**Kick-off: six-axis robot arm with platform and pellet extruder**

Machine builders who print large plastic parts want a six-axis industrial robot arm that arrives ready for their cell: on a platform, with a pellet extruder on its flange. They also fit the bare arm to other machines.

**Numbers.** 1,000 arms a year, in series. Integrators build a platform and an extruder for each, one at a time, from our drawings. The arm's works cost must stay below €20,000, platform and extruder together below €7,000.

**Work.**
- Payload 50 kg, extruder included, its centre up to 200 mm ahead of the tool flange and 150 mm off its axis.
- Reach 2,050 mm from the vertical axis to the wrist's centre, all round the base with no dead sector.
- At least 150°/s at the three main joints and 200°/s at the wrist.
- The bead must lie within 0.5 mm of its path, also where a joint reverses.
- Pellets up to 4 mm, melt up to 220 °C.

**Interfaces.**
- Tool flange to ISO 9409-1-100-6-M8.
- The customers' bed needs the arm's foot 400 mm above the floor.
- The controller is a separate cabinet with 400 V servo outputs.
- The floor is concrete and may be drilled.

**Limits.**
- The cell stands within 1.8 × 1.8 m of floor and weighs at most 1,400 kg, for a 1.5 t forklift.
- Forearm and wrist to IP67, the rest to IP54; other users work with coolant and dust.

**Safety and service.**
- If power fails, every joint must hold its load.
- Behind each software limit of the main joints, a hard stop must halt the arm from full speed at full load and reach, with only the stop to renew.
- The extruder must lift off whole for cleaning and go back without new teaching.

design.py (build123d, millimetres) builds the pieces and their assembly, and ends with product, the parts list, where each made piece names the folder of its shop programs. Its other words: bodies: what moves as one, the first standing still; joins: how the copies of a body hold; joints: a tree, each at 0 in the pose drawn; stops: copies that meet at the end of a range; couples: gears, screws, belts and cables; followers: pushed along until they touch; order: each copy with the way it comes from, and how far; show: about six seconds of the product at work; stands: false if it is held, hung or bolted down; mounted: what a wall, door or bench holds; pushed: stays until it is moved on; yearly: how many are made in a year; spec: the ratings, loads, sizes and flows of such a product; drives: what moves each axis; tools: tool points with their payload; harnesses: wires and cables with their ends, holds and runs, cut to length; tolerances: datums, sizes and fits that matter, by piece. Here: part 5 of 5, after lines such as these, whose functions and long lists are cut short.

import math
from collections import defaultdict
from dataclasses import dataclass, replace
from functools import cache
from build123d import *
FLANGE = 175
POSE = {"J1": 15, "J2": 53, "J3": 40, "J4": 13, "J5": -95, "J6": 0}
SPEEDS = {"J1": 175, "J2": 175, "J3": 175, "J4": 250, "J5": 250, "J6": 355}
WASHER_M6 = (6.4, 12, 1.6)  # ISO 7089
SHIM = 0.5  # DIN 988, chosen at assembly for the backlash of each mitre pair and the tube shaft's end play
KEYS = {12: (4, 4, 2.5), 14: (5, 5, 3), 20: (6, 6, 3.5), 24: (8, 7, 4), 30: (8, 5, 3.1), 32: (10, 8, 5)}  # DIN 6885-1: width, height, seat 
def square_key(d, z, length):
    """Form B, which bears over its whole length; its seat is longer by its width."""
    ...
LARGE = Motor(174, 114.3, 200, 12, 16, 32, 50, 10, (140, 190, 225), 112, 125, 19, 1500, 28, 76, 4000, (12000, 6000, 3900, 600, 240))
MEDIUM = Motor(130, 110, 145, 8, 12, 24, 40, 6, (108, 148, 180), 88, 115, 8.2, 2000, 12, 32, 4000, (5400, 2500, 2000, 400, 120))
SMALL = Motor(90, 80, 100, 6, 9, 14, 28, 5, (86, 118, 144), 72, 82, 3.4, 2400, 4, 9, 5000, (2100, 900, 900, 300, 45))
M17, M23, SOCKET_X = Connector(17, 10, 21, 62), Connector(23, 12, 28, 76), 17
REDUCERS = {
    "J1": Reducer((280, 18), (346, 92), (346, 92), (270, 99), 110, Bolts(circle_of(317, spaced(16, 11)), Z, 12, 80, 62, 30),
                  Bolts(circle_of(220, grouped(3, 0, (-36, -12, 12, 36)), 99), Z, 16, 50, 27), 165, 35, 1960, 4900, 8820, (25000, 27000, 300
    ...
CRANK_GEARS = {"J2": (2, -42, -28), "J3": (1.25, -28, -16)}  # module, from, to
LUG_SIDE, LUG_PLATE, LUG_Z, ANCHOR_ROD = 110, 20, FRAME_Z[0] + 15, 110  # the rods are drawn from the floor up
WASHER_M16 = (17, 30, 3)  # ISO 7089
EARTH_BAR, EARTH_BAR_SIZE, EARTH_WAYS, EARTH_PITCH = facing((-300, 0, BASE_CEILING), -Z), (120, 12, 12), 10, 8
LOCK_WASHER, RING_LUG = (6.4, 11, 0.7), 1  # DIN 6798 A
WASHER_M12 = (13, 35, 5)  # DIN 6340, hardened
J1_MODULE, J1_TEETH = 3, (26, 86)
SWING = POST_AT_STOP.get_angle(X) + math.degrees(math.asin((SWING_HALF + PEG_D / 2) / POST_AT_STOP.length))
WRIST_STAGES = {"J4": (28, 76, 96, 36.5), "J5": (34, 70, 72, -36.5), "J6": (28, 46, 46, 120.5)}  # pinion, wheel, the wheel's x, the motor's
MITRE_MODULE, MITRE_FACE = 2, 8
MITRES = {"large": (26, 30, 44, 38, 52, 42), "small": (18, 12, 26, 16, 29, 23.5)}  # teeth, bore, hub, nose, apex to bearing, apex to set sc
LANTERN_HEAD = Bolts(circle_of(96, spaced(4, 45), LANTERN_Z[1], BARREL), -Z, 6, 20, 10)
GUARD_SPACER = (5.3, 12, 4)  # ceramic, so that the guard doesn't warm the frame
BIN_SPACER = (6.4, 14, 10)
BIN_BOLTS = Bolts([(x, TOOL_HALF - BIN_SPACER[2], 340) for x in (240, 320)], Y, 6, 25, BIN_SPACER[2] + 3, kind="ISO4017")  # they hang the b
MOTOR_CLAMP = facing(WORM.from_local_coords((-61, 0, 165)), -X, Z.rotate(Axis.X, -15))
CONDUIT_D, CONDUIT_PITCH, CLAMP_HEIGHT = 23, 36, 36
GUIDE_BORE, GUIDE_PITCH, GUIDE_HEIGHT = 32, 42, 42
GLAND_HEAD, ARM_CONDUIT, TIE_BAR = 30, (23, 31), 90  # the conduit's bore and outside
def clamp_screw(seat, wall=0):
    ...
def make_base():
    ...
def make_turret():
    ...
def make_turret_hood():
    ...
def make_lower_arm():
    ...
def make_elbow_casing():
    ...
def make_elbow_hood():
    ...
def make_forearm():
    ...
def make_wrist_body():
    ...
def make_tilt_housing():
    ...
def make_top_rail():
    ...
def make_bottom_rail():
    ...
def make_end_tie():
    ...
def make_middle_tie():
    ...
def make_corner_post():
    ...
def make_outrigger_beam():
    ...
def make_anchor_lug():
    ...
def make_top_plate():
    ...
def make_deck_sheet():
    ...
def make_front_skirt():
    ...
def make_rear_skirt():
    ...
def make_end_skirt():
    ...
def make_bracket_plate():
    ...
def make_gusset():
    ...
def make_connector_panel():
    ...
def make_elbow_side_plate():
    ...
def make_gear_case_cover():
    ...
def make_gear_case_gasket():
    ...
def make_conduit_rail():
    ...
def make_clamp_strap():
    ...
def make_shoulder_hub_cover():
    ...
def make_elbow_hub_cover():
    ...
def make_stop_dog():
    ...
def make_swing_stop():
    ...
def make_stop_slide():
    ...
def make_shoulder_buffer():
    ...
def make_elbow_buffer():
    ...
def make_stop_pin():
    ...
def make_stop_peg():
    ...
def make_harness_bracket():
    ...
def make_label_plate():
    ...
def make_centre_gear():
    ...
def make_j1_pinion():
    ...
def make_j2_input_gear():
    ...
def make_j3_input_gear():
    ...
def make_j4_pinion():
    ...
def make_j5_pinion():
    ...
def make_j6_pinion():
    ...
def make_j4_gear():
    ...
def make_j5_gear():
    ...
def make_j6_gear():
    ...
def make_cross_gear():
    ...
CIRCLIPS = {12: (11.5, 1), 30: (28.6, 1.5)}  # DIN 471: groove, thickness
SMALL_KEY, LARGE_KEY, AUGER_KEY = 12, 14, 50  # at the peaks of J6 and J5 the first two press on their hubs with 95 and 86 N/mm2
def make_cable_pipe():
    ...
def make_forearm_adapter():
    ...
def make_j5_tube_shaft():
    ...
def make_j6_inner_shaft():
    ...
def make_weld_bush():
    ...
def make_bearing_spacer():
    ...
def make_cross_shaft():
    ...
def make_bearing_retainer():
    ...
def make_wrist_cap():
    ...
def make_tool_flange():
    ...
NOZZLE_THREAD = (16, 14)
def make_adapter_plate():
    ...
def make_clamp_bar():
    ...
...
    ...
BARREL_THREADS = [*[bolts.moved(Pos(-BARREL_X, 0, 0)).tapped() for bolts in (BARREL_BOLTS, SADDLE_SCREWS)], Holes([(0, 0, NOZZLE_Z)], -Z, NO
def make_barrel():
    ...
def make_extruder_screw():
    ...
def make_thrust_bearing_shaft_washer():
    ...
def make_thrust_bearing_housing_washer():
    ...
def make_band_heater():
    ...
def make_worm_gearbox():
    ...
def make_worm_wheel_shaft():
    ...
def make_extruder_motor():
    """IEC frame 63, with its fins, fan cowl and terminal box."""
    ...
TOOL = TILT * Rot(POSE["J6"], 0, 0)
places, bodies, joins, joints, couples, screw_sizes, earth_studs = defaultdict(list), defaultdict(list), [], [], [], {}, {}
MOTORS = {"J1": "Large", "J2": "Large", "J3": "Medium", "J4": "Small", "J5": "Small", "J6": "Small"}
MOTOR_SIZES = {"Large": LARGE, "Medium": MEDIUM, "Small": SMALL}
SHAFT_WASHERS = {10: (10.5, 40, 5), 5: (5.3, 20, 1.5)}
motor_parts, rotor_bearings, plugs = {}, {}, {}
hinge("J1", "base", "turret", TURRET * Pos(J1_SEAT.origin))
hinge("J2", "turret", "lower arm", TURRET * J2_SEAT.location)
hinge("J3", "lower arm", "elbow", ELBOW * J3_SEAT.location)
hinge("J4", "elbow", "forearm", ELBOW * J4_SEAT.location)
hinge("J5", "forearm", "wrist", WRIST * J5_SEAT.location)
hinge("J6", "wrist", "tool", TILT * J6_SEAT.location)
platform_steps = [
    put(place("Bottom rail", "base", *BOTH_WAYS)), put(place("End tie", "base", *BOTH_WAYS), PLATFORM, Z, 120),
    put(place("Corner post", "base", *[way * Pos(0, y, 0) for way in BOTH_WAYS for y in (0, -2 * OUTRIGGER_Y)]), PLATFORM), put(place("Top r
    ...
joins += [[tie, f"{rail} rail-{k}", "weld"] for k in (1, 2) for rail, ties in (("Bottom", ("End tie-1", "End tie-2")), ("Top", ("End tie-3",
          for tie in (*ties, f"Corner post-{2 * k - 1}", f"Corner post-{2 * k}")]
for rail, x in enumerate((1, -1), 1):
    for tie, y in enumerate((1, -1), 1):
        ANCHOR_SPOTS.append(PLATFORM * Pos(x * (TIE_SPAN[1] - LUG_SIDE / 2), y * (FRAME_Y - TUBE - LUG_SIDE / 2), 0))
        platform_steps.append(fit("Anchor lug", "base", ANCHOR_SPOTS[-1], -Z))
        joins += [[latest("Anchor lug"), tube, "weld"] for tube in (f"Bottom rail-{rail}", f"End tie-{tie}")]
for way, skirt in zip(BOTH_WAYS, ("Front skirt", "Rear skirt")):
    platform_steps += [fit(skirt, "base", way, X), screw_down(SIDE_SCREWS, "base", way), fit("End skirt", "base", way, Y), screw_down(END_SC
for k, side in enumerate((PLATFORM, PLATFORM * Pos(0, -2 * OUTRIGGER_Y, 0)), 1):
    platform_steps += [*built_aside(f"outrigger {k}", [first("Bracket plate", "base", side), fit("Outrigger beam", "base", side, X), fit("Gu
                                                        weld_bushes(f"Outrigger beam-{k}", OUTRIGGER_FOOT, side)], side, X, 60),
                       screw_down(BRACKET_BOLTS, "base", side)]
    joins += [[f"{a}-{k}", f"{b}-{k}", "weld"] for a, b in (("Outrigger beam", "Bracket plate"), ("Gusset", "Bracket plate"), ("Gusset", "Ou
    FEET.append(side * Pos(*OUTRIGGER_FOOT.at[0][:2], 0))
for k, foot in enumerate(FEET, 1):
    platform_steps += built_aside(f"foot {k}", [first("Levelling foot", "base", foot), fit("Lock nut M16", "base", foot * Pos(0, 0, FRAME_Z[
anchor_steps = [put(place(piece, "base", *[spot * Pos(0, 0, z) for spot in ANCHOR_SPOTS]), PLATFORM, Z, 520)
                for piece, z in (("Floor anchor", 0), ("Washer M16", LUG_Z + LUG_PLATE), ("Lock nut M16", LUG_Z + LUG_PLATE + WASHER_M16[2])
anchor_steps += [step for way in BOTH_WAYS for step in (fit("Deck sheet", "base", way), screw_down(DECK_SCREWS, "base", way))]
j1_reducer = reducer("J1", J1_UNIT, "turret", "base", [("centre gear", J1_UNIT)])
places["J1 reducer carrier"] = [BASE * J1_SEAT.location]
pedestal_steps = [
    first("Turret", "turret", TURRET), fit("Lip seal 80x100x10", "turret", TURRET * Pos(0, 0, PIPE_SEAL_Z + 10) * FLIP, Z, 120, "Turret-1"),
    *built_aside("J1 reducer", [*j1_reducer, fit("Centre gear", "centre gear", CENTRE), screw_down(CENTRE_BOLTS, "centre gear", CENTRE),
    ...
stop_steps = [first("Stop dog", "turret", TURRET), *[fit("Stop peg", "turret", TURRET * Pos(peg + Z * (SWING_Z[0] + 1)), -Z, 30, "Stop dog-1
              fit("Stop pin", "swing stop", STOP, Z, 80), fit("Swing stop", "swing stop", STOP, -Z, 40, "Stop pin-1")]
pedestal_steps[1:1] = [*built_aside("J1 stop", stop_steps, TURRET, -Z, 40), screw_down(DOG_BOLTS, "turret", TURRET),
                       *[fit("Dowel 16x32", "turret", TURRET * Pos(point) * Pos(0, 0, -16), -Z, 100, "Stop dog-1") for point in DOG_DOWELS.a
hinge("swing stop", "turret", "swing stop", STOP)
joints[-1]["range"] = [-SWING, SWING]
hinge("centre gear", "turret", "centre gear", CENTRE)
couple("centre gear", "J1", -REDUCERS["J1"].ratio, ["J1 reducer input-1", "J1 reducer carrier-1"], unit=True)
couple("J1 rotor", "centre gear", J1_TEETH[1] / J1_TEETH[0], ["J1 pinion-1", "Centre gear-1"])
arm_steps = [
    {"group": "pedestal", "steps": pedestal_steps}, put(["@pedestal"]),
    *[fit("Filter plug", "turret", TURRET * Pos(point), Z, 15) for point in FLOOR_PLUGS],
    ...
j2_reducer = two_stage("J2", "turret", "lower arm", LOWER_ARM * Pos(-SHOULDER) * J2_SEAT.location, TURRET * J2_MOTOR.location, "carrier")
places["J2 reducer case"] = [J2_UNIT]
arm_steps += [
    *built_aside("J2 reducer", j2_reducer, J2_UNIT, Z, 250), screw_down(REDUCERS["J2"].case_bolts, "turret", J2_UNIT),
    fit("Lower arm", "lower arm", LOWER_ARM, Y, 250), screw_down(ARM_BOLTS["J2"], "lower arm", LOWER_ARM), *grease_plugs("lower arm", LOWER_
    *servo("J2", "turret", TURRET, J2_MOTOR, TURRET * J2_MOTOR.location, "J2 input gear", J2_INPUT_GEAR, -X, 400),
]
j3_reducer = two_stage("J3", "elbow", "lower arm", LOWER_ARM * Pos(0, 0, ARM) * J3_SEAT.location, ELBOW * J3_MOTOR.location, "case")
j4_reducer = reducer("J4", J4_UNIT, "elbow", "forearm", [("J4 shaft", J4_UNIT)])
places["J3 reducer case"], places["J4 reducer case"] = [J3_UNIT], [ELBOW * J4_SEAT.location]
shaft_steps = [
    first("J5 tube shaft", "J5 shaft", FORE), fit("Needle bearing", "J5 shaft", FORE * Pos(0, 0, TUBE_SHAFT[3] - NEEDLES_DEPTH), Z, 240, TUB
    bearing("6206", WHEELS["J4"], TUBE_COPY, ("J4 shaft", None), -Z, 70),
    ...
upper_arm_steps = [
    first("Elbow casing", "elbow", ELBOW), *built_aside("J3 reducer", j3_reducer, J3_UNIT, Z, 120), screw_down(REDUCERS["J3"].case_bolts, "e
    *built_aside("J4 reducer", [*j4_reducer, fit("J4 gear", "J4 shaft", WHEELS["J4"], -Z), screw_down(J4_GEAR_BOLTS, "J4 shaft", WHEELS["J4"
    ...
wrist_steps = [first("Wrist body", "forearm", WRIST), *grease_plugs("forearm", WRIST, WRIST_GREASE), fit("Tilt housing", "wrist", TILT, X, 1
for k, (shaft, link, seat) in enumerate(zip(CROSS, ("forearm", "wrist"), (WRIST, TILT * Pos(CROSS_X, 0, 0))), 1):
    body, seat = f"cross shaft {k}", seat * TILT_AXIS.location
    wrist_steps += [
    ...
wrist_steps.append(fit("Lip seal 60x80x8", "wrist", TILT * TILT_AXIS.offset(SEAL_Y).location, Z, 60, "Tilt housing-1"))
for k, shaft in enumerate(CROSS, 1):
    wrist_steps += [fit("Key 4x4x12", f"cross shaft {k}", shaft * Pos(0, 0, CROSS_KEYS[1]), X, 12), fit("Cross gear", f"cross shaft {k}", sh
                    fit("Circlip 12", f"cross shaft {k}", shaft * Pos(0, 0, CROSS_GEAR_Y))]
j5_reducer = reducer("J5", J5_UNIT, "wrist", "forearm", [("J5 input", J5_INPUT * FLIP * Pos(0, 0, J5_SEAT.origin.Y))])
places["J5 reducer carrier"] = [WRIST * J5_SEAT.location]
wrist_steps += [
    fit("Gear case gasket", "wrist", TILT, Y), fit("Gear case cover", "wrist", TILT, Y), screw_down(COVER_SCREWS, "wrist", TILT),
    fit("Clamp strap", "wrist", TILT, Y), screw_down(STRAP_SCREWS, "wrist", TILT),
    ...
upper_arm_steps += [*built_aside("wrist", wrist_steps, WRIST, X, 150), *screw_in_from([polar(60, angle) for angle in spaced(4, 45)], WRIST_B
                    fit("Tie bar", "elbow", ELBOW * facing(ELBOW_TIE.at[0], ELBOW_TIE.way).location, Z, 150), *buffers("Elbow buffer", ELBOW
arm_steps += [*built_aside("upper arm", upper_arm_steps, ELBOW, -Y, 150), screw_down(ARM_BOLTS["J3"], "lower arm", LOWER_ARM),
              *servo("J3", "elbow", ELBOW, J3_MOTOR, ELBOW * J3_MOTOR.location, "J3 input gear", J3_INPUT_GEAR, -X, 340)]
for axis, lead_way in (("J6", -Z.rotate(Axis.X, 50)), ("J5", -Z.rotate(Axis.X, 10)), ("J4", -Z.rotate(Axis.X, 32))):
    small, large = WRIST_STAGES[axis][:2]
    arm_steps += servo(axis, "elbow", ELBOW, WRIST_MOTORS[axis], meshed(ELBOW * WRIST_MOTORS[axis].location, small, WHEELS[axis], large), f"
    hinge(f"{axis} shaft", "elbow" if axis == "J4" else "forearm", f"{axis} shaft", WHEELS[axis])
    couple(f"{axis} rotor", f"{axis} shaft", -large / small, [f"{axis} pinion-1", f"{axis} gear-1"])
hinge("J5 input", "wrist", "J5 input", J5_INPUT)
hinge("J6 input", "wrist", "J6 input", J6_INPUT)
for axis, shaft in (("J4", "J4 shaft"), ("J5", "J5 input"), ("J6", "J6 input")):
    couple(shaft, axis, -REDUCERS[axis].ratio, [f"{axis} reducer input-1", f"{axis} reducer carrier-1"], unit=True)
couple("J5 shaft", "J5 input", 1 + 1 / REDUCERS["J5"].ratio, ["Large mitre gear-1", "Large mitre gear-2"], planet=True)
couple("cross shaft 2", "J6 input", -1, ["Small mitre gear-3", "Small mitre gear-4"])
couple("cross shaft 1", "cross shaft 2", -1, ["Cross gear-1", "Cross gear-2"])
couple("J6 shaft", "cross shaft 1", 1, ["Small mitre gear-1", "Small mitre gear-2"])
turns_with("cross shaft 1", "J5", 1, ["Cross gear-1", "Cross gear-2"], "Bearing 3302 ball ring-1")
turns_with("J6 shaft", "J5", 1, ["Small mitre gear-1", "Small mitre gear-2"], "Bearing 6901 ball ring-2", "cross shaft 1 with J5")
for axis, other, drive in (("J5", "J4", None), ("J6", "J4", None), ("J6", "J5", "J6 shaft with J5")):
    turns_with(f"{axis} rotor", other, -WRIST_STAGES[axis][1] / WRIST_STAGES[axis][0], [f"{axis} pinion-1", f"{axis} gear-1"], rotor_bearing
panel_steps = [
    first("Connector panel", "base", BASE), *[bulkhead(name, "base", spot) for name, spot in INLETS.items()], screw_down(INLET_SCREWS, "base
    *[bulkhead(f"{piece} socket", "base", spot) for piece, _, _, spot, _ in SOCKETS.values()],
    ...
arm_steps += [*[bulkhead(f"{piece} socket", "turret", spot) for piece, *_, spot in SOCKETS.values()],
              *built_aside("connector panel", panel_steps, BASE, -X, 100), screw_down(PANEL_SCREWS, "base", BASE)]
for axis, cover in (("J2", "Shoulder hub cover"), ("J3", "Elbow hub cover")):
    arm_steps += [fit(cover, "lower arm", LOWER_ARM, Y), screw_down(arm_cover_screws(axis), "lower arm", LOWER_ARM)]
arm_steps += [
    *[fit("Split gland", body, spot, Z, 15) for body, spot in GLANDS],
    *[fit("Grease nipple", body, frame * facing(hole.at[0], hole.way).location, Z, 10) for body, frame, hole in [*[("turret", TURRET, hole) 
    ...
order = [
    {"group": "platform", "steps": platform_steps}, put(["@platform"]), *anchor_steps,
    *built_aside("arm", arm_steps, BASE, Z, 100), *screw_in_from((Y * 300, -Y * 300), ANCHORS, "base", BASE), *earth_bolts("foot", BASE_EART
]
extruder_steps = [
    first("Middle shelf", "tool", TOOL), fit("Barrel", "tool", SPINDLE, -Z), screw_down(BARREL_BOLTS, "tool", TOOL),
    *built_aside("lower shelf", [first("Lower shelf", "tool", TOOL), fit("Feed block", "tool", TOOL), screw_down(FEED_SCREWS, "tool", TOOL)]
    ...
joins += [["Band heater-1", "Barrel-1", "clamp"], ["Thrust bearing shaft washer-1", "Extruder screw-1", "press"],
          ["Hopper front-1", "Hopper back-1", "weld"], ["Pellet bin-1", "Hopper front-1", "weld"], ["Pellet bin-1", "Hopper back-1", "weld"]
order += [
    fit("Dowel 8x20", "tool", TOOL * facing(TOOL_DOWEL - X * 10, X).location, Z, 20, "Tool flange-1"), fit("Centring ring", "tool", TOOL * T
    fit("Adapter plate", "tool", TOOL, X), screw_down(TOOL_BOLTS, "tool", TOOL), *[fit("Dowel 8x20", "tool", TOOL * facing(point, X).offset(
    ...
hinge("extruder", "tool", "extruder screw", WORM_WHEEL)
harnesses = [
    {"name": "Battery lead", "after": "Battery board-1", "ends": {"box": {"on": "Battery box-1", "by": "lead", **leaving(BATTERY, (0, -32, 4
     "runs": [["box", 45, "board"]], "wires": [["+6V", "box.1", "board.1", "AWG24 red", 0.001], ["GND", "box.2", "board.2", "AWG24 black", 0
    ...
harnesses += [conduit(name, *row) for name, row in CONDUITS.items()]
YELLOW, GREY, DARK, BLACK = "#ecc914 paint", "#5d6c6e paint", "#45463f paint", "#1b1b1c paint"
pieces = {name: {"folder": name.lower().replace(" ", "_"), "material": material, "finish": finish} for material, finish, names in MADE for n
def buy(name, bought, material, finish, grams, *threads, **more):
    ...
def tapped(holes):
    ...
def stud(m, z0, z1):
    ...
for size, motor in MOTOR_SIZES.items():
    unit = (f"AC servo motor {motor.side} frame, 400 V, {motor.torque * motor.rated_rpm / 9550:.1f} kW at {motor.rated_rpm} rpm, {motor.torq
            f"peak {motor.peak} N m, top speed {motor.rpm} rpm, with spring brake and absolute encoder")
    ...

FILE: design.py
for axis, unit in REDUCERS.items():
    name = f"{'hollow ' * bool(INPUT_BORE.get(axis))}cycloidal reducer {unit.ratio:.0f} to 1, {unit.rated} N m, with {'crossed-roller ' * (axis == 'J4')}main bearings for a tilt of {unit.tilt} N m and lip seal"
    buy(f"{axis} reducer case", name, "alloy steel", BLACK, unit.grams[0])
    buy(f"{axis} reducer carrier", name, "alloy steel", "ground steel", unit.grams[1], *tapped(unit.carrier_bolts.tapped()) * (axis != "J5"))
    buy(f"{axis} reducer {'crank gear' if axis in CRANK_GEARS else 'input'}", name, "hardened steel", "ground steel", unit.grams[2], *(tapped(INPUT_BOLTS[axis].tapped()) if axis in INPUT_BOLTS else ()))
for (size, (bore, across, width)), grams in zip(BEARINGS.items(), (310, 200, 11, 130)):
    for ring, share in (("inner", 0.33), ("ball", 0.2), ("outer", 0.47)):
        buy(f"Bearing {size} {ring} ring", f"sealed ball bearing {size} 2RS{' C3' * (size == '6901')}, {bore} x {across} x {width}", "bearing steel", "ground steel", round(grams * share))
for size, grams in (("large", 190), ("small", 60)):
    buy(f"{size.title()} mitre gear", f"stock mitre bevel gear, teeth hardened, module {MITRE_MODULE}, {MITRES[size][0]} teeth, finish-bored {MITRES[size][1]} with keyway {KEYS[MITRES[size][1]][0]}", "hardened steel", "ground steel", grams, *tapped(mitre_set_screw(size)))
for name, (kind, m, length) in screw_sizes.items():
    pieces[name] = {"bought": f"{kind} M{m}x{length}", "finish": "zinc steel" if kind == "ISO4017" else "blackened steel"}
pieces |= {name: {"bought": name.replace("O-ring", "ORING"), "material": "rubber NBR"} for name in places if name.startswith("O-ring")}
pieces |= {"Set screw M4x6": {"bought": "ISO4026 M4x6"}, "Lock nut M16": {"bought": "ISO4032 M16"}, "Dowel 8x20": {"bought": "ISO2338 8x20"},
           "Grease plug": {"bought": "ISO4026 M6x6"}, **{f"Drain plug M{m}": {"bought": f"ISO4026 M{m}x{m}"} for m in (10, 16)}, "Dowel 16x32": {"bought": "ISO2338 16x32"},
           "Washer M16": {"bought": "ISO7089 M16"}, "Washer M6": {"bought": "ISO7089 M6", "finish": "blackened steel"}}
pieces["Nozzle"]["threads"] = [stud(NOZZLE_THREAD[0], 4, NOZZLE_THREAD[1])]
for size, grams in (("80x100x10", 55), ("60x80x8", 39), ("35x50x7", 14), ("20x35x7", 8)):
    buy(f"Lip seal {size}", f"rotary shaft seal {size}, NBR", "rubber", "black rubber", grams)
for size, form, grams in (("4x4x12", "1 B", 1.5), ("8x5x14", "3 A", 3.9), ("6x6x50", "1 A", 14)):
    buy(f"Key {size}", f"parallel key DIN 6885-{form} {size}", "steel C45", "bright steel", grams)
for bore, across, grams in ((12, 18, 0.6), (30, 42, 2.7), (63, 80, 7.5)):
    buy(f"Shim {bore}", f"shim ring DIN 988 {bore} x {across} x {SHIM}", "spring steel", "bright steel", grams)
buy("Needle bearing", "sealed drawn-cup needle bearing HK 1416 2RS, 14 x 20 x 16, greased for life", "bearing steel", "ground steel", 13)
for d, grams in ((12, 0.5), (30, 3.3)):
    buy(f"Circlip {d}", f"shaft circlip DIN 471 {d} x {CIRCLIPS[d][1]}", "spring steel", "blackened steel", grams, flexible=True)
for m, grams in ((10, 46), (5, 3.4)):
    buy(f"Shaft washer M{m}", "shaft end washer {} x {} x {}".format(*SHAFT_WASHERS[m]), "steel", "zinc steel", grams)
buy("Levelling foot", "steel machine foot M16, 80 across, 20 kN", "steel", "blackened steel", 700, stud(16, 30, 86))
buy("Eye bolt", "eye bolt DIN 580 M12", "steel", "zinc steel", 170, stud(12, 0, -20.5))
buy("Washer M12", "hardened washer DIN 6340, {} x {} x {}".format(*WASHER_M12), "hardened steel", "blackened steel", 32)
buy("Lock washer M6", "toothed lock washer DIN 6798 A, {} x {} x {}".format(*LOCK_WASHER), "spring steel", "zinc steel", 0.3)
buy("Earth bar", f"earth terminal bar, {EARTH_WAYS} ways for 0.75 to 10 mm2", "brass", "brass", 130)
buy("Floor anchor", "bonded anchor rod M16, class 8.8, set 125 deep in concrete", "steel", "zinc steel", 170, stud(16, LUG_Z + LUG_PLATE, ANCHOR_ROD))
buy("Grease nipple", "grease nipple DIN 71412 A M6", "steel", "zinc steel", 3, stud(6, 0, -5))
buy("Filter plug", "headless vent plug M8 x 8 with a sintered bronze filter, pores of 0.1", "brass", "brass", 2, stud(8, 0, -8))
buy("Split gland", f"split conduit gland M36 x 1.5 for corrugated conduit NW {ARM_CONDUIT[0]}, in which the conduit swivels, with a flared mouth and a strain relief for the leads", "PA6", "black plastic", 40, stud(36, 0, -6))
buy("Tie bar", f"hexagon standoff M6 x {TIE_BAR}, male", "steel", "zinc steel", 60, stud(6, 0, -7))
buy("Bin spacer", "plain spacer {} x {} x {}".format(*BIN_SPACER), "aluminium", "aluminium", 3)
buy("Guard spacer", "steatite spacer {} x {} x {}".format(*GUARD_SPACER), "ceramic", "white", 1)
buy("Conduit clamp", f"twin pipe clamp DIN 3015-3 for {CONDUIT_D}", "PA6", "black plastic", 40)
buy("Twin guide", f"rigid twin sliding holder with smooth, flared bores of {GUIDE_BORE}", "PA6", "black plastic", 48)
buy("Power plug M23", "straight quick-lock motor plug M23, 5 poles and leading earth, 28 A 630 V, keyed", "zinc", "nickel", 120)
buy("Power plug M17", "straight quick-lock motor plug M17, 5 poles and leading earth, 14 A 630 V, keyed", "zinc", "nickel", 55)
buy("Encoder plug M17", "straight quick-lock signal plug M17, 12 poles, screened, keyed", "zinc", "black plastic", 50)
MOTOR_POLES, HEATER_POLES = "M17, 3 poles and leading earth, 14 A 630 V", "M23, 5 poles and leading earth, 10 A 250 V, two of them type K contacts"
buy("Motor conduit plug", f"quick-lock plug with conduit adapter, {MOTOR_POLES}", "brass", BLACK, 80)
buy("Heater conduit plug", f"heat-proof quick-lock plug with conduit adapter, {HEATER_POLES}", "brass", BLACK, 130)
for name, unit, grams in (("Main inlet", "heavy-duty modular bulkhead connector, size 10 B, 6 contacts 40 A 830 V, 12 contacts 10 A 250 V and earth, keyed", (90, 110)),
                          ("Wrist inlet", "heavy-duty bulkhead connector, size 10 B, 18 contacts 16 A 500 V and earth, keyed", (90, 80)),
                          ("Signal inlet", "heavy-duty bulkhead connector, size 10 B, 42 contacts 10 A 250 V and earth, keyed", (90, 80)),
                          ("Motor socket", f"round bulkhead connector for a hole M25 x 1.5, {MOTOR_POLES}", (25, 10)),
                          ("Heater socket", f"round bulkhead connector for a hole M25 x 1.5, {HEATER_POLES}", (30, 10))):
    buy(f"{name} housing", unit, "aluminium", "aluminium", grams[0], *[stud(25, 0, -6)] * name.endswith("socket"))
    buy(f"{name} insert", unit, "PC", "grey plastic", grams[1])
buy("Battery box", "panel battery box for 4 D cells in series, with leads", "ABS", "black plastic", 120, *tapped(BOARD_SCREWS.tapped()), *tapped(LID_SCREW.tapped()))
buy("Battery lid", "contact lid of a battery box", "ABS", "black plastic", 25)
buy("D cell", "alkaline cell LR20, 1.5 V", "steel", "zinc steel", 140)
buy("Barrel", "nitrided extruder barrel, bore 20, with a thin neck as heat break", "alloy steel", "grey steel", 4500, *[thread for holes in BARREL_THREADS for thread in tapped(holes)])
buy("Extruder screw", "nitrided three-zone plasticising auger, 20 across, lead 20, compression 2.5 to 1", "alloy steel", "ground steel", 1400)
buy("Thrust bearing shaft washer", "thrust ball bearing 51204", "bearing steel", "ground steel", 48)
buy("Thrust bearing housing washer", "thrust ball bearing 51204", "bearing steel", "ground steel", 30)
buy("Band heater", "insulated clamp-on band heater 40 x 172, 230 V 800 W, with type K thermocouple and thermal fuse", "stainless steel", "stainless steel", 600)
for name, material, finish, grams, screws in (("Worm gearbox", "aluminium", "#1d4a94 paint", 2600, [LANTERN_HEAD, BIN_BOLTS]), ("Extruder motor", "aluminium", "#c4c7c8 paint", 4200, [clamp_screw(MOTOR_CLAMP)]),
                                              ("Worm wheel shaft", "steel", "bright steel", 500, [])):
    buy(name, "worm gear motor, IEC 63, 400 V 0.18 kW, 30 to 1, 45 rpm, 26 N m, hollow shaft 20", material, finish, grams, *[thread for row in screws for thread in tapped(row.tapped())])

# Motor turns for each turn of the joint. A joint gives what its motor gives through them, or what its reducer bears if that is less.
RATIOS = {axis: unit.ratio for axis, unit in REDUCERS.items()}
RATIOS["J1"] *= J1_TEETH[1] / J1_TEETH[0]
for axis, (small, large, _, _) in WRIST_STAGES.items():
    RATIOS[axis] *= large / small
EFFICIENCY = 0.8
# The extruder's 25 kg are part of the 50 kg payload, not on top of it. J6's motor turns with J4 as well as with J5
drives = [{"joint": axis, "by": motor_parts[axis], "speed": SPEEDS[axis], "brake": True,
           "rated": round(min(MOTOR_SIZES[size].torque * RATIOS[axis] * EFFICIENCY, REDUCERS[axis].rated)),
           "peak": round(min(MOTOR_SIZES[size].peak * RATIOS[axis] * EFFICIENCY, REDUCERS[axis].peak)),
           **{"J5": {"with": "J4"}, "J6": {"with": "J5"}}.get(axis, {})} for axis, size in MOTORS.items()]
drives.append({"joint": "extruder", "by": ["Worm gearbox-1", "Worm wheel shaft-1"], "rated": 26, "peak": 50, "speed": 270})


CONTOUR = [(10.8, 0.8, -4.3, 10.7, 3.4, -0.9), (2.2, 12.8, -40.1, 3.3, 26.3, -7.3), (-15.4, 10.4, -34.3, -15.6, 23.8, 0.3), (-15.6, 1.6, -8, -15.6, 6.3, -0.5),
           (-37.5, 3.2, -14, -37.6, 10, 2.5), (0, 0, 0, 0, 0, 0)]
FILLING = (-30, -63, -65, -13, 130, 30)
show = [{"move": {**dict(zip(POSE, corner)), "extruder": 160 * k}, "seconds": 0.6} for k, corner in enumerate(CONTOUR, 1)]
show += [{"move": dict(zip(POSE, pose)), "seconds": 1.5} for pose in (FILLING, CONTOUR[-1])]


def copies(piece, shape):
    return [spot * shape for spot in places[piece]]


if __name__ == "__main__":
    assembly = Compound(children=[
        *copies("Top rail", make_top_rail()),  # Top rail
        *copies("Bottom rail", make_bottom_rail()),  # Bottom rail
        *copies("End tie", make_end_tie()),  # End tie
        *copies("Middle tie", make_middle_tie()),  # Middle tie
        *copies("Corner post", make_corner_post()),  # Corner post
        *copies("Outrigger beam", make_outrigger_beam()),  # Outrigger beam
        *copies("Top plate", make_top_plate()),  # Top plate
        *copies("Deck sheet", make_deck_sheet()),  # Deck sheet
        *copies("Front skirt", make_front_skirt()),  # Front skirt
        *copies("Rear skirt", make_rear_skirt()),  # Rear skirt
        *copies("End skirt", make_end_skirt()),  # End skirt
        *copies("Bracket plate", make_bracket_plate()),  # Bracket plate
        *copies("Gusset", make_gusset()),  # Gusset
        *copies("Weld bush", make_weld_bush()),  # Weld bush
        *copies("Anchor lug", make_anchor_lug()),  # Anchor lug
        *copies("Base", make_base()),  # Base
        *copies("Connector panel", make_connector_panel()),  # Connector panel
        *copies("Stop dog", make_stop_dog()),  # Stop dog
        *copies("Stop slide", make_stop_slide()),  # Stop slide
        *copies("Swing stop", make_swing_stop()),  # Swing stop
        *copies("Stop pin", make_stop_pin()),  # Stop pin
        *copies("Stop peg", make_stop_peg()),  # Stop peg
        *copies("Harness bracket", make_harness_bracket()),  # Harness bracket
        *copies("Turret", make_turret()),  # Turret
        *copies("Lower arm", make_lower_arm()),  # Lower arm
        *copies("Wrist body", make_wrist_body()),  # Wrist body
        *copies("Elbow casing", make_elbow_casing()),  # Elbow casing
        *copies("Forearm", make_forearm()),  # Forearm
        *copies("Tilt housing", make_tilt_housing()),  # Tilt housing
        *copies("Turret hood", make_turret_hood()),  # Turret hood
        *copies("Elbow hood", make_elbow_hood()),  # Elbow hood
        *copies("Elbow side plate", make_elbow_side_plate()),  # Elbow side plate
        *copies("Gear case cover", make_gear_case_cover()),  # Gear case cover
        *copies("Shoulder hub cover", make_shoulder_hub_cover()),  # Shoulder hub cover
        *copies("Elbow hub cover", make_elbow_hub_cover()),  # Elbow hub cover
        *copies("Forearm adapter", make_forearm_adapter()),  # Forearm adapter
        *copies("Wrist cap", make_wrist_cap()),  # Wrist cap
        *copies("Centre gear", make_centre_gear()),  # Centre gear
        *copies("J1 pinion", make_j1_pinion()),  # J1 pinion
        *copies("J2 input gear", make_j2_input_gear()),  # J2 input gear
        *copies("J3 input gear", make_j3_input_gear()),  # J3 input gear
        *copies("J4 pinion", make_j4_pinion()),  # J4 pinion
        *copies("J5 pinion", make_j5_pinion()),  # J5 pinion
        *copies("J6 pinion", make_j6_pinion()),  # J6 pinion
        *copies("J4 gear", make_j4_gear()),  # J4 gear

        *copies("J5 gear", make_j5_gear()),  # J5 gear
        *copies("J6 gear", make_j6_gear()),  # J6 gear
        *copies("Cross gear", make_cross_gear()),  # Cross gear
        *copies("J5 tube shaft", make_j5_tube_shaft()),  # J5 tube shaft
        *copies("J6 inner shaft", make_j6_inner_shaft()),  # J6 inner shaft
        *copies("Cross shaft", make_cross_shaft()),  # Cross shaft
        *copies("Cable pipe", make_cable_pipe()),  # Cable pipe
        *copies("Bearing spacer", make_bearing_spacer()),  # Bearing spacer
        *copies("Bearing retainer", make_bearing_retainer()),  # Bearing retainer
        *copies("Tool flange", make_tool_flange()),  # Tool flange
        *copies("Conduit rail", make_conduit_rail()),  # Conduit rail
        *copies("Clamp strap", make_clamp_strap()),  # Clamp strap
        *copies("Clamp bar", make_clamp_bar()),  # Clamp bar
        *copies("Adapter plate", make_adapter_plate()),  # Adapter plate
        *copies("Back plate", make_back_plate()),  # Back plate
        *copies("Lower shelf", make_lower_shelf()),  # Lower shelf
        *copies("Middle shelf", make_middle_shelf()),  # Middle shelf
        *copies("Upper shelf", make_upper_shelf()),  # Upper shelf
        *copies("Shelf spacer", make_shelf_spacer()),  # Shelf spacer
        *copies("Feed block", make_feed_block()),  # Feed block
        *copies("Centring ring", make_centring_ring()),  # Centring ring
        *copies("Lantern", make_lantern()),  # Lantern
        *copies("Barrel guard", make_barrel_guard()),  # Barrel guard
        *copies("Nozzle", make_nozzle()),  # Nozzle
        *copies("Gear case gasket", make_gear_case_gasket()),  # Gear case gasket
        *copies("Hopper front", make_hopper_front()),  # Hopper front
        *copies("Hopper back", make_hopper_back()),  # Hopper back
        *copies("Label plate", make_label_plate()),  # Label plate
        *copies("Pellet bin", make_pellet_bin()),  # Pellet bin
        *copies("Battery board", make_battery_board()),  # Battery board
        *copies("Large servo motor stator", make_motor_stator(LARGE)),  # Large servo motor stator
        *copies("Large servo motor rotor", make_motor_rotor(LARGE)),  # Large servo motor rotor
        *copies("Large servo motor brake", make_motor_brake(LARGE)),  # Large servo motor brake
        *copies("Large servo motor encoder", make_motor_encoder(LARGE)),  # Large servo motor encoder
        *copies("Large servo motor bearing", make_motor_bearing(LARGE)),  # Large servo motor bearing
        *copies("Medium servo motor stator", make_motor_stator(MEDIUM)),  # Medium servo motor stator
        *copies("Medium servo motor rotor", make_motor_rotor(MEDIUM)),  # Medium servo motor rotor
        *copies("Medium servo motor brake", make_motor_brake(MEDIUM)),  # Medium servo motor brake
        *copies("Medium servo motor encoder", make_motor_encoder(MEDIUM)),  # Medium servo motor encoder
        *copies("Medium servo motor bearing", make_motor_bearing(MEDIUM)),  # Medium servo motor bearing
        *copies("Small servo motor stator", make_motor_stator(SMALL)),  # Small servo motor stator
        *copies("Small servo motor rotor", make_motor_rotor(SMALL)),  # Small servo motor rotor
        *copies("Small servo motor brake", make_motor_brake(SMALL)),  # Small servo motor brake
        *copies("Small servo motor encoder", make_motor_encoder(SMALL)),  # Small servo motor encoder
        *copies("Small servo motor bearing", make_motor_bearing(SMALL)),  # Small servo motor bearing
        *copies("Large servo motor socket M23", make_angled_socket(M23)),  # Large servo motor socket M23
        *copies("Large servo motor socket M17", make_angled_socket(M17)),  # Large servo motor socket M17
        *copies("Medium servo motor socket M17", make_angled_socket(M17)),  # Medium servo motor socket M17
        *copies("Small servo motor socket M17", make_angled_socket(M17)),  # Small servo motor socket M17
        *copies("J1 reducer case", make_reducer_case("J1")),  # J1 reducer case
        *copies("J1 reducer carrier", make_reducer_carrier("J1")),  # J1 reducer carrier
        *copies("J1 reducer input", make_reducer_input("J1")),  # J1 reducer input
        *copies("J2 reducer case", make_reducer_case("J2")),  # J2 reducer case
        *copies("J2 reducer carrier", make_reducer_carrier("J2")),  # J2 reducer carrier
        *copies("J2 reducer crank gear", make_crank_gear("J2")),  # J2 reducer crank gear
        *copies("J3 reducer case", make_reducer_case("J3")),  # J3 reducer case
        *copies("J3 reducer carrier", make_reducer_carrier("J3")),  # J3 reducer carrier
        *copies("J3 reducer crank gear", make_crank_gear("J3")),  # J3 reducer crank gear
        *copies("J4 reducer case", make_reducer_case("J4")),  # J4 reducer case
        *copies("J4 reducer carrier", make_reducer_carrier("J4")),  # J4 reducer carrier
        *copies("J4 reducer input", make_reducer_input("J4")),  # J4 reducer input
        *copies("J5 reducer case", make_reducer_case("J5")),  # J5 reducer case
        *copies("J5 reducer carrier", make_reducer_carrier("J5")),  # J5 reducer carrier
        *copies("J5 reducer input", make_reducer_input("J5")),  # J5 reducer input
        *copies("J6 reducer case", make_reducer_case("J6")),  # J6 reducer case
        *copies("J6 reducer carrier", make_reducer_carrier("J6")),  # J6 reducer carrier
        *copies("J6 reducer input", make_reducer_input("J6")),  # J6 reducer input
        *copies("Bearing 6820 inner ring", make_inner_ring("6820")),  # Bearing 6820 inner ring
        *copies("Bearing 6820 ball ring", make_ball_ring("6820")),  # Bearing 6820 ball ring
        *copies("Bearing 6820 outer ring", make_outer_ring("6820")),  # Bearing 6820 outer ring
        *copies("Bearing 6206 inner ring", make_inner_ring("6206")),  # Bearing 6206 inner ring
        *copies("Bearing 6206 ball ring", make_ball_ring("6206")),  # Bearing 6206 ball ring
        *copies("Bearing 6206 outer ring", make_outer_ring("6206")),  # Bearing 6206 outer ring
        *copies("Bearing 6901 inner ring", make_inner_ring("6901")),  # Bearing 6901 inner ring
        *copies("Bearing 6901 ball ring", make_ball_ring("6901")),  # Bearing 6901 ball ring
        *copies("Bearing 6901 outer ring", make_outer_ring("6901")),  # Bearing 6901 outer ring
        *copies("Bearing 3302 inner ring", make_inner_ring("3302")),  # Bearing 3302 inner ring
        *copies("Bearing 3302 ball ring", make_ball_ring("3302")),  # Bearing 3302 ball ring
        *copies("Bearing 3302 outer ring", make_outer_ring("3302")),  # Bearing 3302 outer ring
        *copies("Needle bearing", make_needle_bearing()),  # Needle bearing
        *copies("Large mitre gear", make_mitre_gear("large")),  # Large mitre gear
        *copies("Small mitre gear", make_mitre_gear("small")),  # Small mitre gear
        *copies("Bolt M16x45", make_screw("ISO4017", 16, 45)),  # Bolt M16x45
        *copies("Bolt M8x16", make_screw("ISO4017", 8, 16)),  # Bolt M8x16
        *copies("Bolt M10x25", make_screw("ISO4017", 10, 25)),  # Bolt M10x25
        *copies("Screw M8x25", make_screw("ISO4762", 8, 25)),  # Screw M8x25
        *copies("Screw M8x30", make_screw("ISO4762", 8, 30)),  # Screw M8x30
        *copies("Screw M8x20", make_screw("ISO4762", 8, 20)),  # Screw M8x20
        *copies("Screw M12x35", make_screw("ISO4762", 12, 35)),  # Screw M12x35
        *copies("Screw M16x60", make_screw("ISO4762", 16, 60)),  # Screw M16x60
        *copies("Screw M4x25", make_screw("ISO4762", 4, 25)),  # Screw M4x25
        *copies("Screw M5x30", make_screw("ISO4762", 5, 30)),  # Screw M5x30
        *copies("Screw M10x12", make_screw("ISO4762", 10, 12)),  # Screw M10x12
        *copies("Screw M5x16", make_screw("ISO4762", 5, 16)),  # Screw M5x16
        *copies("Screw M5x35", make_screw("ISO4762", 5, 35)),  # Screw M5x35
        *copies("Screw M3x20", make_screw("ISO4762", 3, 20)),  # Screw M3x20
        *copies("Screw M12x80", make_screw("ISO4762", 12, 80)),  # Screw M12x80
        *copies("Screw M16x50", make_screw("ISO4762", 16, 50)),  # Screw M16x50
        *copies("Screw M6x20", make_screw("ISO4762", 6, 20)),  # Screw M6x20
        *copies("Bolt M20x50", make_screw("ISO4017", 20, 50)),  # Bolt M20x50
        *copies("Screw M10x25", make_screw("ISO4762", 10, 25)),  # Screw M10x25
        *copies("Screw M12x30", make_screw("ISO4762", 12, 30)),  # Screw M12x30
        *copies("Screw M4x8", make_screw("ISO4762", 4, 8)),  # Screw M4x8
        *copies("Screw M12x50", make_screw("ISO4762", 12, 50)),  # Screw M12x50
        *copies("Screw M10x65", make_screw("ISO4762", 10, 65)),  # Screw M10x65
        *copies("Screw M8x40", make_screw("ISO4762", 8, 40)),  # Screw M8x40
        *copies("Screw M4x16", make_screw("ISO4762", 4, 16)),  # Screw M4x16
        *copies("Screw M8x65", make_screw("ISO4762", 8, 65)),  # Screw M8x65
        *copies("Screw M8x35", make_screw("ISO4762", 8, 35)),  # Screw M8x35
        *copies("Screw M4x12", make_screw("ISO4762", 4, 12)),  # Screw M4x12
        *copies("Screw M6x55", make_screw("ISO4762", 6, 55)),  # Screw M6x55
        *copies("Screw M5x25", make_screw("ISO4762", 5, 25)),  # Screw M5x25
        *copies("Screw M10x40", make_screw("ISO4762", 10, 40)),  # Screw M10x40
        *copies("Screw M6x50", make_screw("ISO4762", 6, 50)),  # Screw M6x50
        *copies("Screw M5x12", make_screw("ISO4762", 5, 12)),  # Screw M5x12
        *copies("Screw M6x16", make_screw("ISO4762", 6, 16)),  # Screw M6x16
        *copies("Screw M6x18", make_screw("ISO4762", 6, 18)),  # Screw M6x18
        *copies("Screw M4x6", make_screw("ISO4762", 4, 6)),  # Screw M4x6
        *copies("Screw M3x8", make_screw("ISO4762", 3, 8)),  # Screw M3x8
        *copies("Bolt M6x10", make_screw("ISO4017", 6, 10)),  # Bolt M6x10
        *copies("Screw M6x12", make_screw("ISO4762", 6, 12)),  # Screw M6x12
        *copies("Screw M6x25", make_screw("ISO4762", 6, 25)),  # Screw M6x25
        *copies("Screw M6x45", make_screw("ISO4762", 6, 45)),  # Screw M6x45
        *copies("Screw M5x8", make_screw("ISO4762", 5, 8)),  # Screw M5x8
        *copies("Bolt M6x25", make_screw("ISO4017", 6, 25)),  # Bolt M6x25
        *copies("O-ring 282x2", make_o_ring(282)),  # O-ring 282x2
        *copies("O-ring 94x2", make_o_ring(94)),  # O-ring 94x2
        *copies("O-ring 165x2", make_o_ring(165)),  # O-ring 165x2
        *copies("O-ring 77x2", make_o_ring(77)),  # O-ring 77x2
        *copies("O-ring 125x2", make_o_ring(125)),  # O-ring 125x2
        *copies("O-ring 298x2", make_o_ring(298)),  # O-ring 298x2
        *copies("O-ring 52x2", make_o_ring(52)),  # O-ring 52x2
        *copies("O-ring 36x2", make_o_ring(36)),  # O-ring 36x2
        *copies("O-ring 188x2", make_o_ring(188)),  # O-ring 188x2
        *copies("O-ring 24x2", make_o_ring(24)),  # O-ring 24x2
        *copies("O-ring 132x2", make_o_ring(132)),  # O-ring 132x2
        *copies("O-ring 68x2", make_o_ring(68)),  # O-ring 68x2
        *copies("O-ring 127x2", make_o_ring(127)),  # O-ring 127x2
        *copies("O-ring 30x2", make_o_ring(30)),  # O-ring 30x2
        *copies("O-ring 115x2", make_o_ring(115)),  # O-ring 115x2
        *copies("O-ring 82x2", make_o_ring(82)),  # O-ring 82x2
        *copies("Set screw M4x6", make_set_screw(4)),  # Set screw M4x6
        *copies("Lock nut M16", make_lock_nut()),  # Lock nut M16
        *copies("Dowel 8x20", make_dowel(8, 20)),  # Dowel 8x20
        *copies("Dowel 16x32", make_dowel(16, 32)),  # Dowel 16x32
        *copies("Grease plug", make_set_screw(6)),  # Grease plug
        *copies("Drain plug M10", make_set_screw(10, 10)),  # Drain plug M10
        *copies("Drain plug M16", make_set_screw(16, 16)),  # Drain plug M16
        *copies("Filter plug", make_set_screw(8, 8)),  # Filter plug
        *copies("Lock washer M6", make_washer(*LOCK_WASHER)),  # Lock washer M6
        *copies("Washer M12", make_washer(*WASHER_M12)),  # Washer M12
        *copies("Washer M6", make_washer(*WASHER_M6)),  # Washer M6
        *copies("Washer M16", make_washer(*WASHER_M16)),  # Washer M16
        *copies("Lip seal 80x100x10", make_lip_seal(80, 100, 10)),  # Lip seal 80x100x10
        *copies("Lip seal 60x80x8", make_lip_seal(60, 80, 8)),  # Lip seal 60x80x8
        *copies("Lip seal 35x50x7", make_lip_seal(35, 50, 7)),  # Lip seal 35x50x7
        *copies("Lip seal 20x35x7", make_lip_seal(20, 35, 7)),  # Lip seal 20x35x7
        *copies("Key 4x4x12", make_key(12, SMALL_KEY, square_key)),  # Key 4x4x12
        *copies("Key 8x5x14", make_key(30, LARGE_KEY)),  # Key 8x5x14
        *copies("Key 6x6x50", make_key(20, AUGER_KEY)),  # Key 6x6x50
        *copies("Circlip 12", make_circlip(12)),  # Circlip 12
        *copies("Circlip 30", make_circlip(30)),  # Circlip 30
        *copies("Shim 12", make_washer(12.1, 18, SHIM)),  # Shim 12
        *copies("Shim 30", make_washer(30.1, 42, SHIM)),  # Shim 30
        *copies("Shim 63", make_washer(63.1, 79.9, SHIM)),  # Shim 63
        *copies("Shaft washer M10", make_washer(*SHAFT_WASHERS[10])),  # Shaft washer M10
        *copies("Shaft washer M5", make_washer(*SHAFT_WASHERS[5])),  # Shaft washer M5
        *copies("Levelling foot", make_levelling_foot()),  # Levelling foot
        *copies("Eye bolt", make_eye_bolt()),  # Eye bolt
        *copies("Shoulder buffer", make_shoulder_buffer()),  # Shoulder buffer
        *copies("Elbow buffer", make_elbow_buffer()),  # Elbow buffer
        *copies("Floor anchor", make_floor_anchor()),  # Floor anchor
        *copies("Grease nipple", make_grease_nipple()),  # Grease nipple
        *copies("Split gland", make_gland()),  # Split gland
        *copies("Tie bar", make_tie_bar()),  # Tie bar
        *copies("Bin spacer", make_washer(*BIN_SPACER)),  # Bin spacer
        *copies("Guard spacer", make_washer(*GUARD_SPACER)),  # Guard spacer
        *copies("Conduit clamp", make_conduit_clamp()),  # Conduit clamp
        *copies("Twin guide", make_twin_guide()),  # Twin guide
        *copies("Earth bar", make_earth_bar()),  # Earth bar
        *copies("Power plug M23", make_plug(M23)),  # Power plug M23
        *copies("Power plug M17", make_plug(M17)),  # Power plug M17
        *copies("Encoder plug M17", make_plug(M17)),  # Encoder plug M17
        *copies("Motor conduit plug", make_plug(M17, CONDUIT_D + 6)),  # Motor conduit plug
        *copies("Heater conduit plug", make_plug(M23, CONDUIT_D + 6)),  # Heater conduit plug
        *copies("Main inlet housing", make_inlet_housing()),  # Main inlet housing
        *copies("Main inlet insert", make_inlet_insert()),  # Main inlet insert
        *copies("Wrist inlet housing", make_inlet_housing()),  # Wrist inlet housing
        *copies("Wrist inlet insert", make_inlet_insert()),  # Wrist inlet insert
        *copies("Signal inlet housing", make_inlet_housing()),  # Signal inlet housing
        *copies("Signal inlet insert", make_inlet_insert()),  # Signal inlet insert
        *copies("Motor socket housing", make_socket_housing(M17)),  # Motor socket housing
        *copies("Motor socket insert", make_socket_insert()),  # Motor socket insert
        *copies("Heater socket housing", make_socket_housing(M23)),  # Heater socket housing
        *copies("Heater socket insert", make_socket_insert()),  # Heater socket insert
        *copies("Battery box", make_battery_box()),  # Battery box
        *copies("Battery lid", make_battery_lid()),  # Battery lid
        *copies("D cell", make_cell()),  # D cell
        *copies("Barrel", make_barrel()),  # Barrel
        *copies("Extruder screw", make_extruder_screw()),  # Extruder screw
        *copies("Thrust bearing shaft washer", make_thrust_bearing_shaft_washer()),  # Thrust bearing shaft washer
        *copies("Thrust bearing housing washer", make_thrust_bearing_housing_washer()),  # Thrust bearing housing washer
        *copies("Band heater", make_band_heater()),  # Band heater
        *copies("Worm gearbox", make_worm_gearbox()),  # Worm gearbox
        *copies("Extruder motor", make_extruder_motor()),  # Extruder motor
        *copies("Worm wheel shaft", make_worm_wheel_shaft()),  # Worm wheel shaft
    ])

product = {
    "name": "Six-axis industrial robot arm, 50 kg, with platform and pellet extruder",
    "yearly": 1000,  # the arm's number; an integrator makes platform and extruder singly
    "pieces": pieces,
    "bodies": dict(bodies),
    "joins": joins,
    "joints": joints,
    "couples": couples,
    "stops": [{"joint": "swing stop", "at": side * SWING, "between": ["Swing stop-1", f"Stop peg-{k}"]} for k, side in ((2, -1), (3, 1))],
    "followers": [{"joint": "swing stop", "between": ["Swing stop-1", "Stop peg-1"], "pushed": True}],
    "drives": drives,
    "tools": [{"on": "Tool flange-1", "at": list((TOOL * Pos(FLANGE, 0, 0)).position), "payload_kg": 50}],
    "harnesses": harnesses,
    "tolerances": {"together": [["Turret", "Stop dog"]]},  # the dog is bolted on, and its dowel holes are reamed through both
    "order": order,
    "show": show,
    "stands": False,
    "mounted": [name for name in bodies["base"] if name.startswith(("Levelling foot", "Floor anchor"))],
    "spec": {"mates": [["Tool flange-1", "PCD 100"]], "hot": {"Band heater-1": 220}, "grams": 1_250_000},  # the arm's 560 kg, and an estimate of 665 kg for the platform and 25 kg for the extruder
}
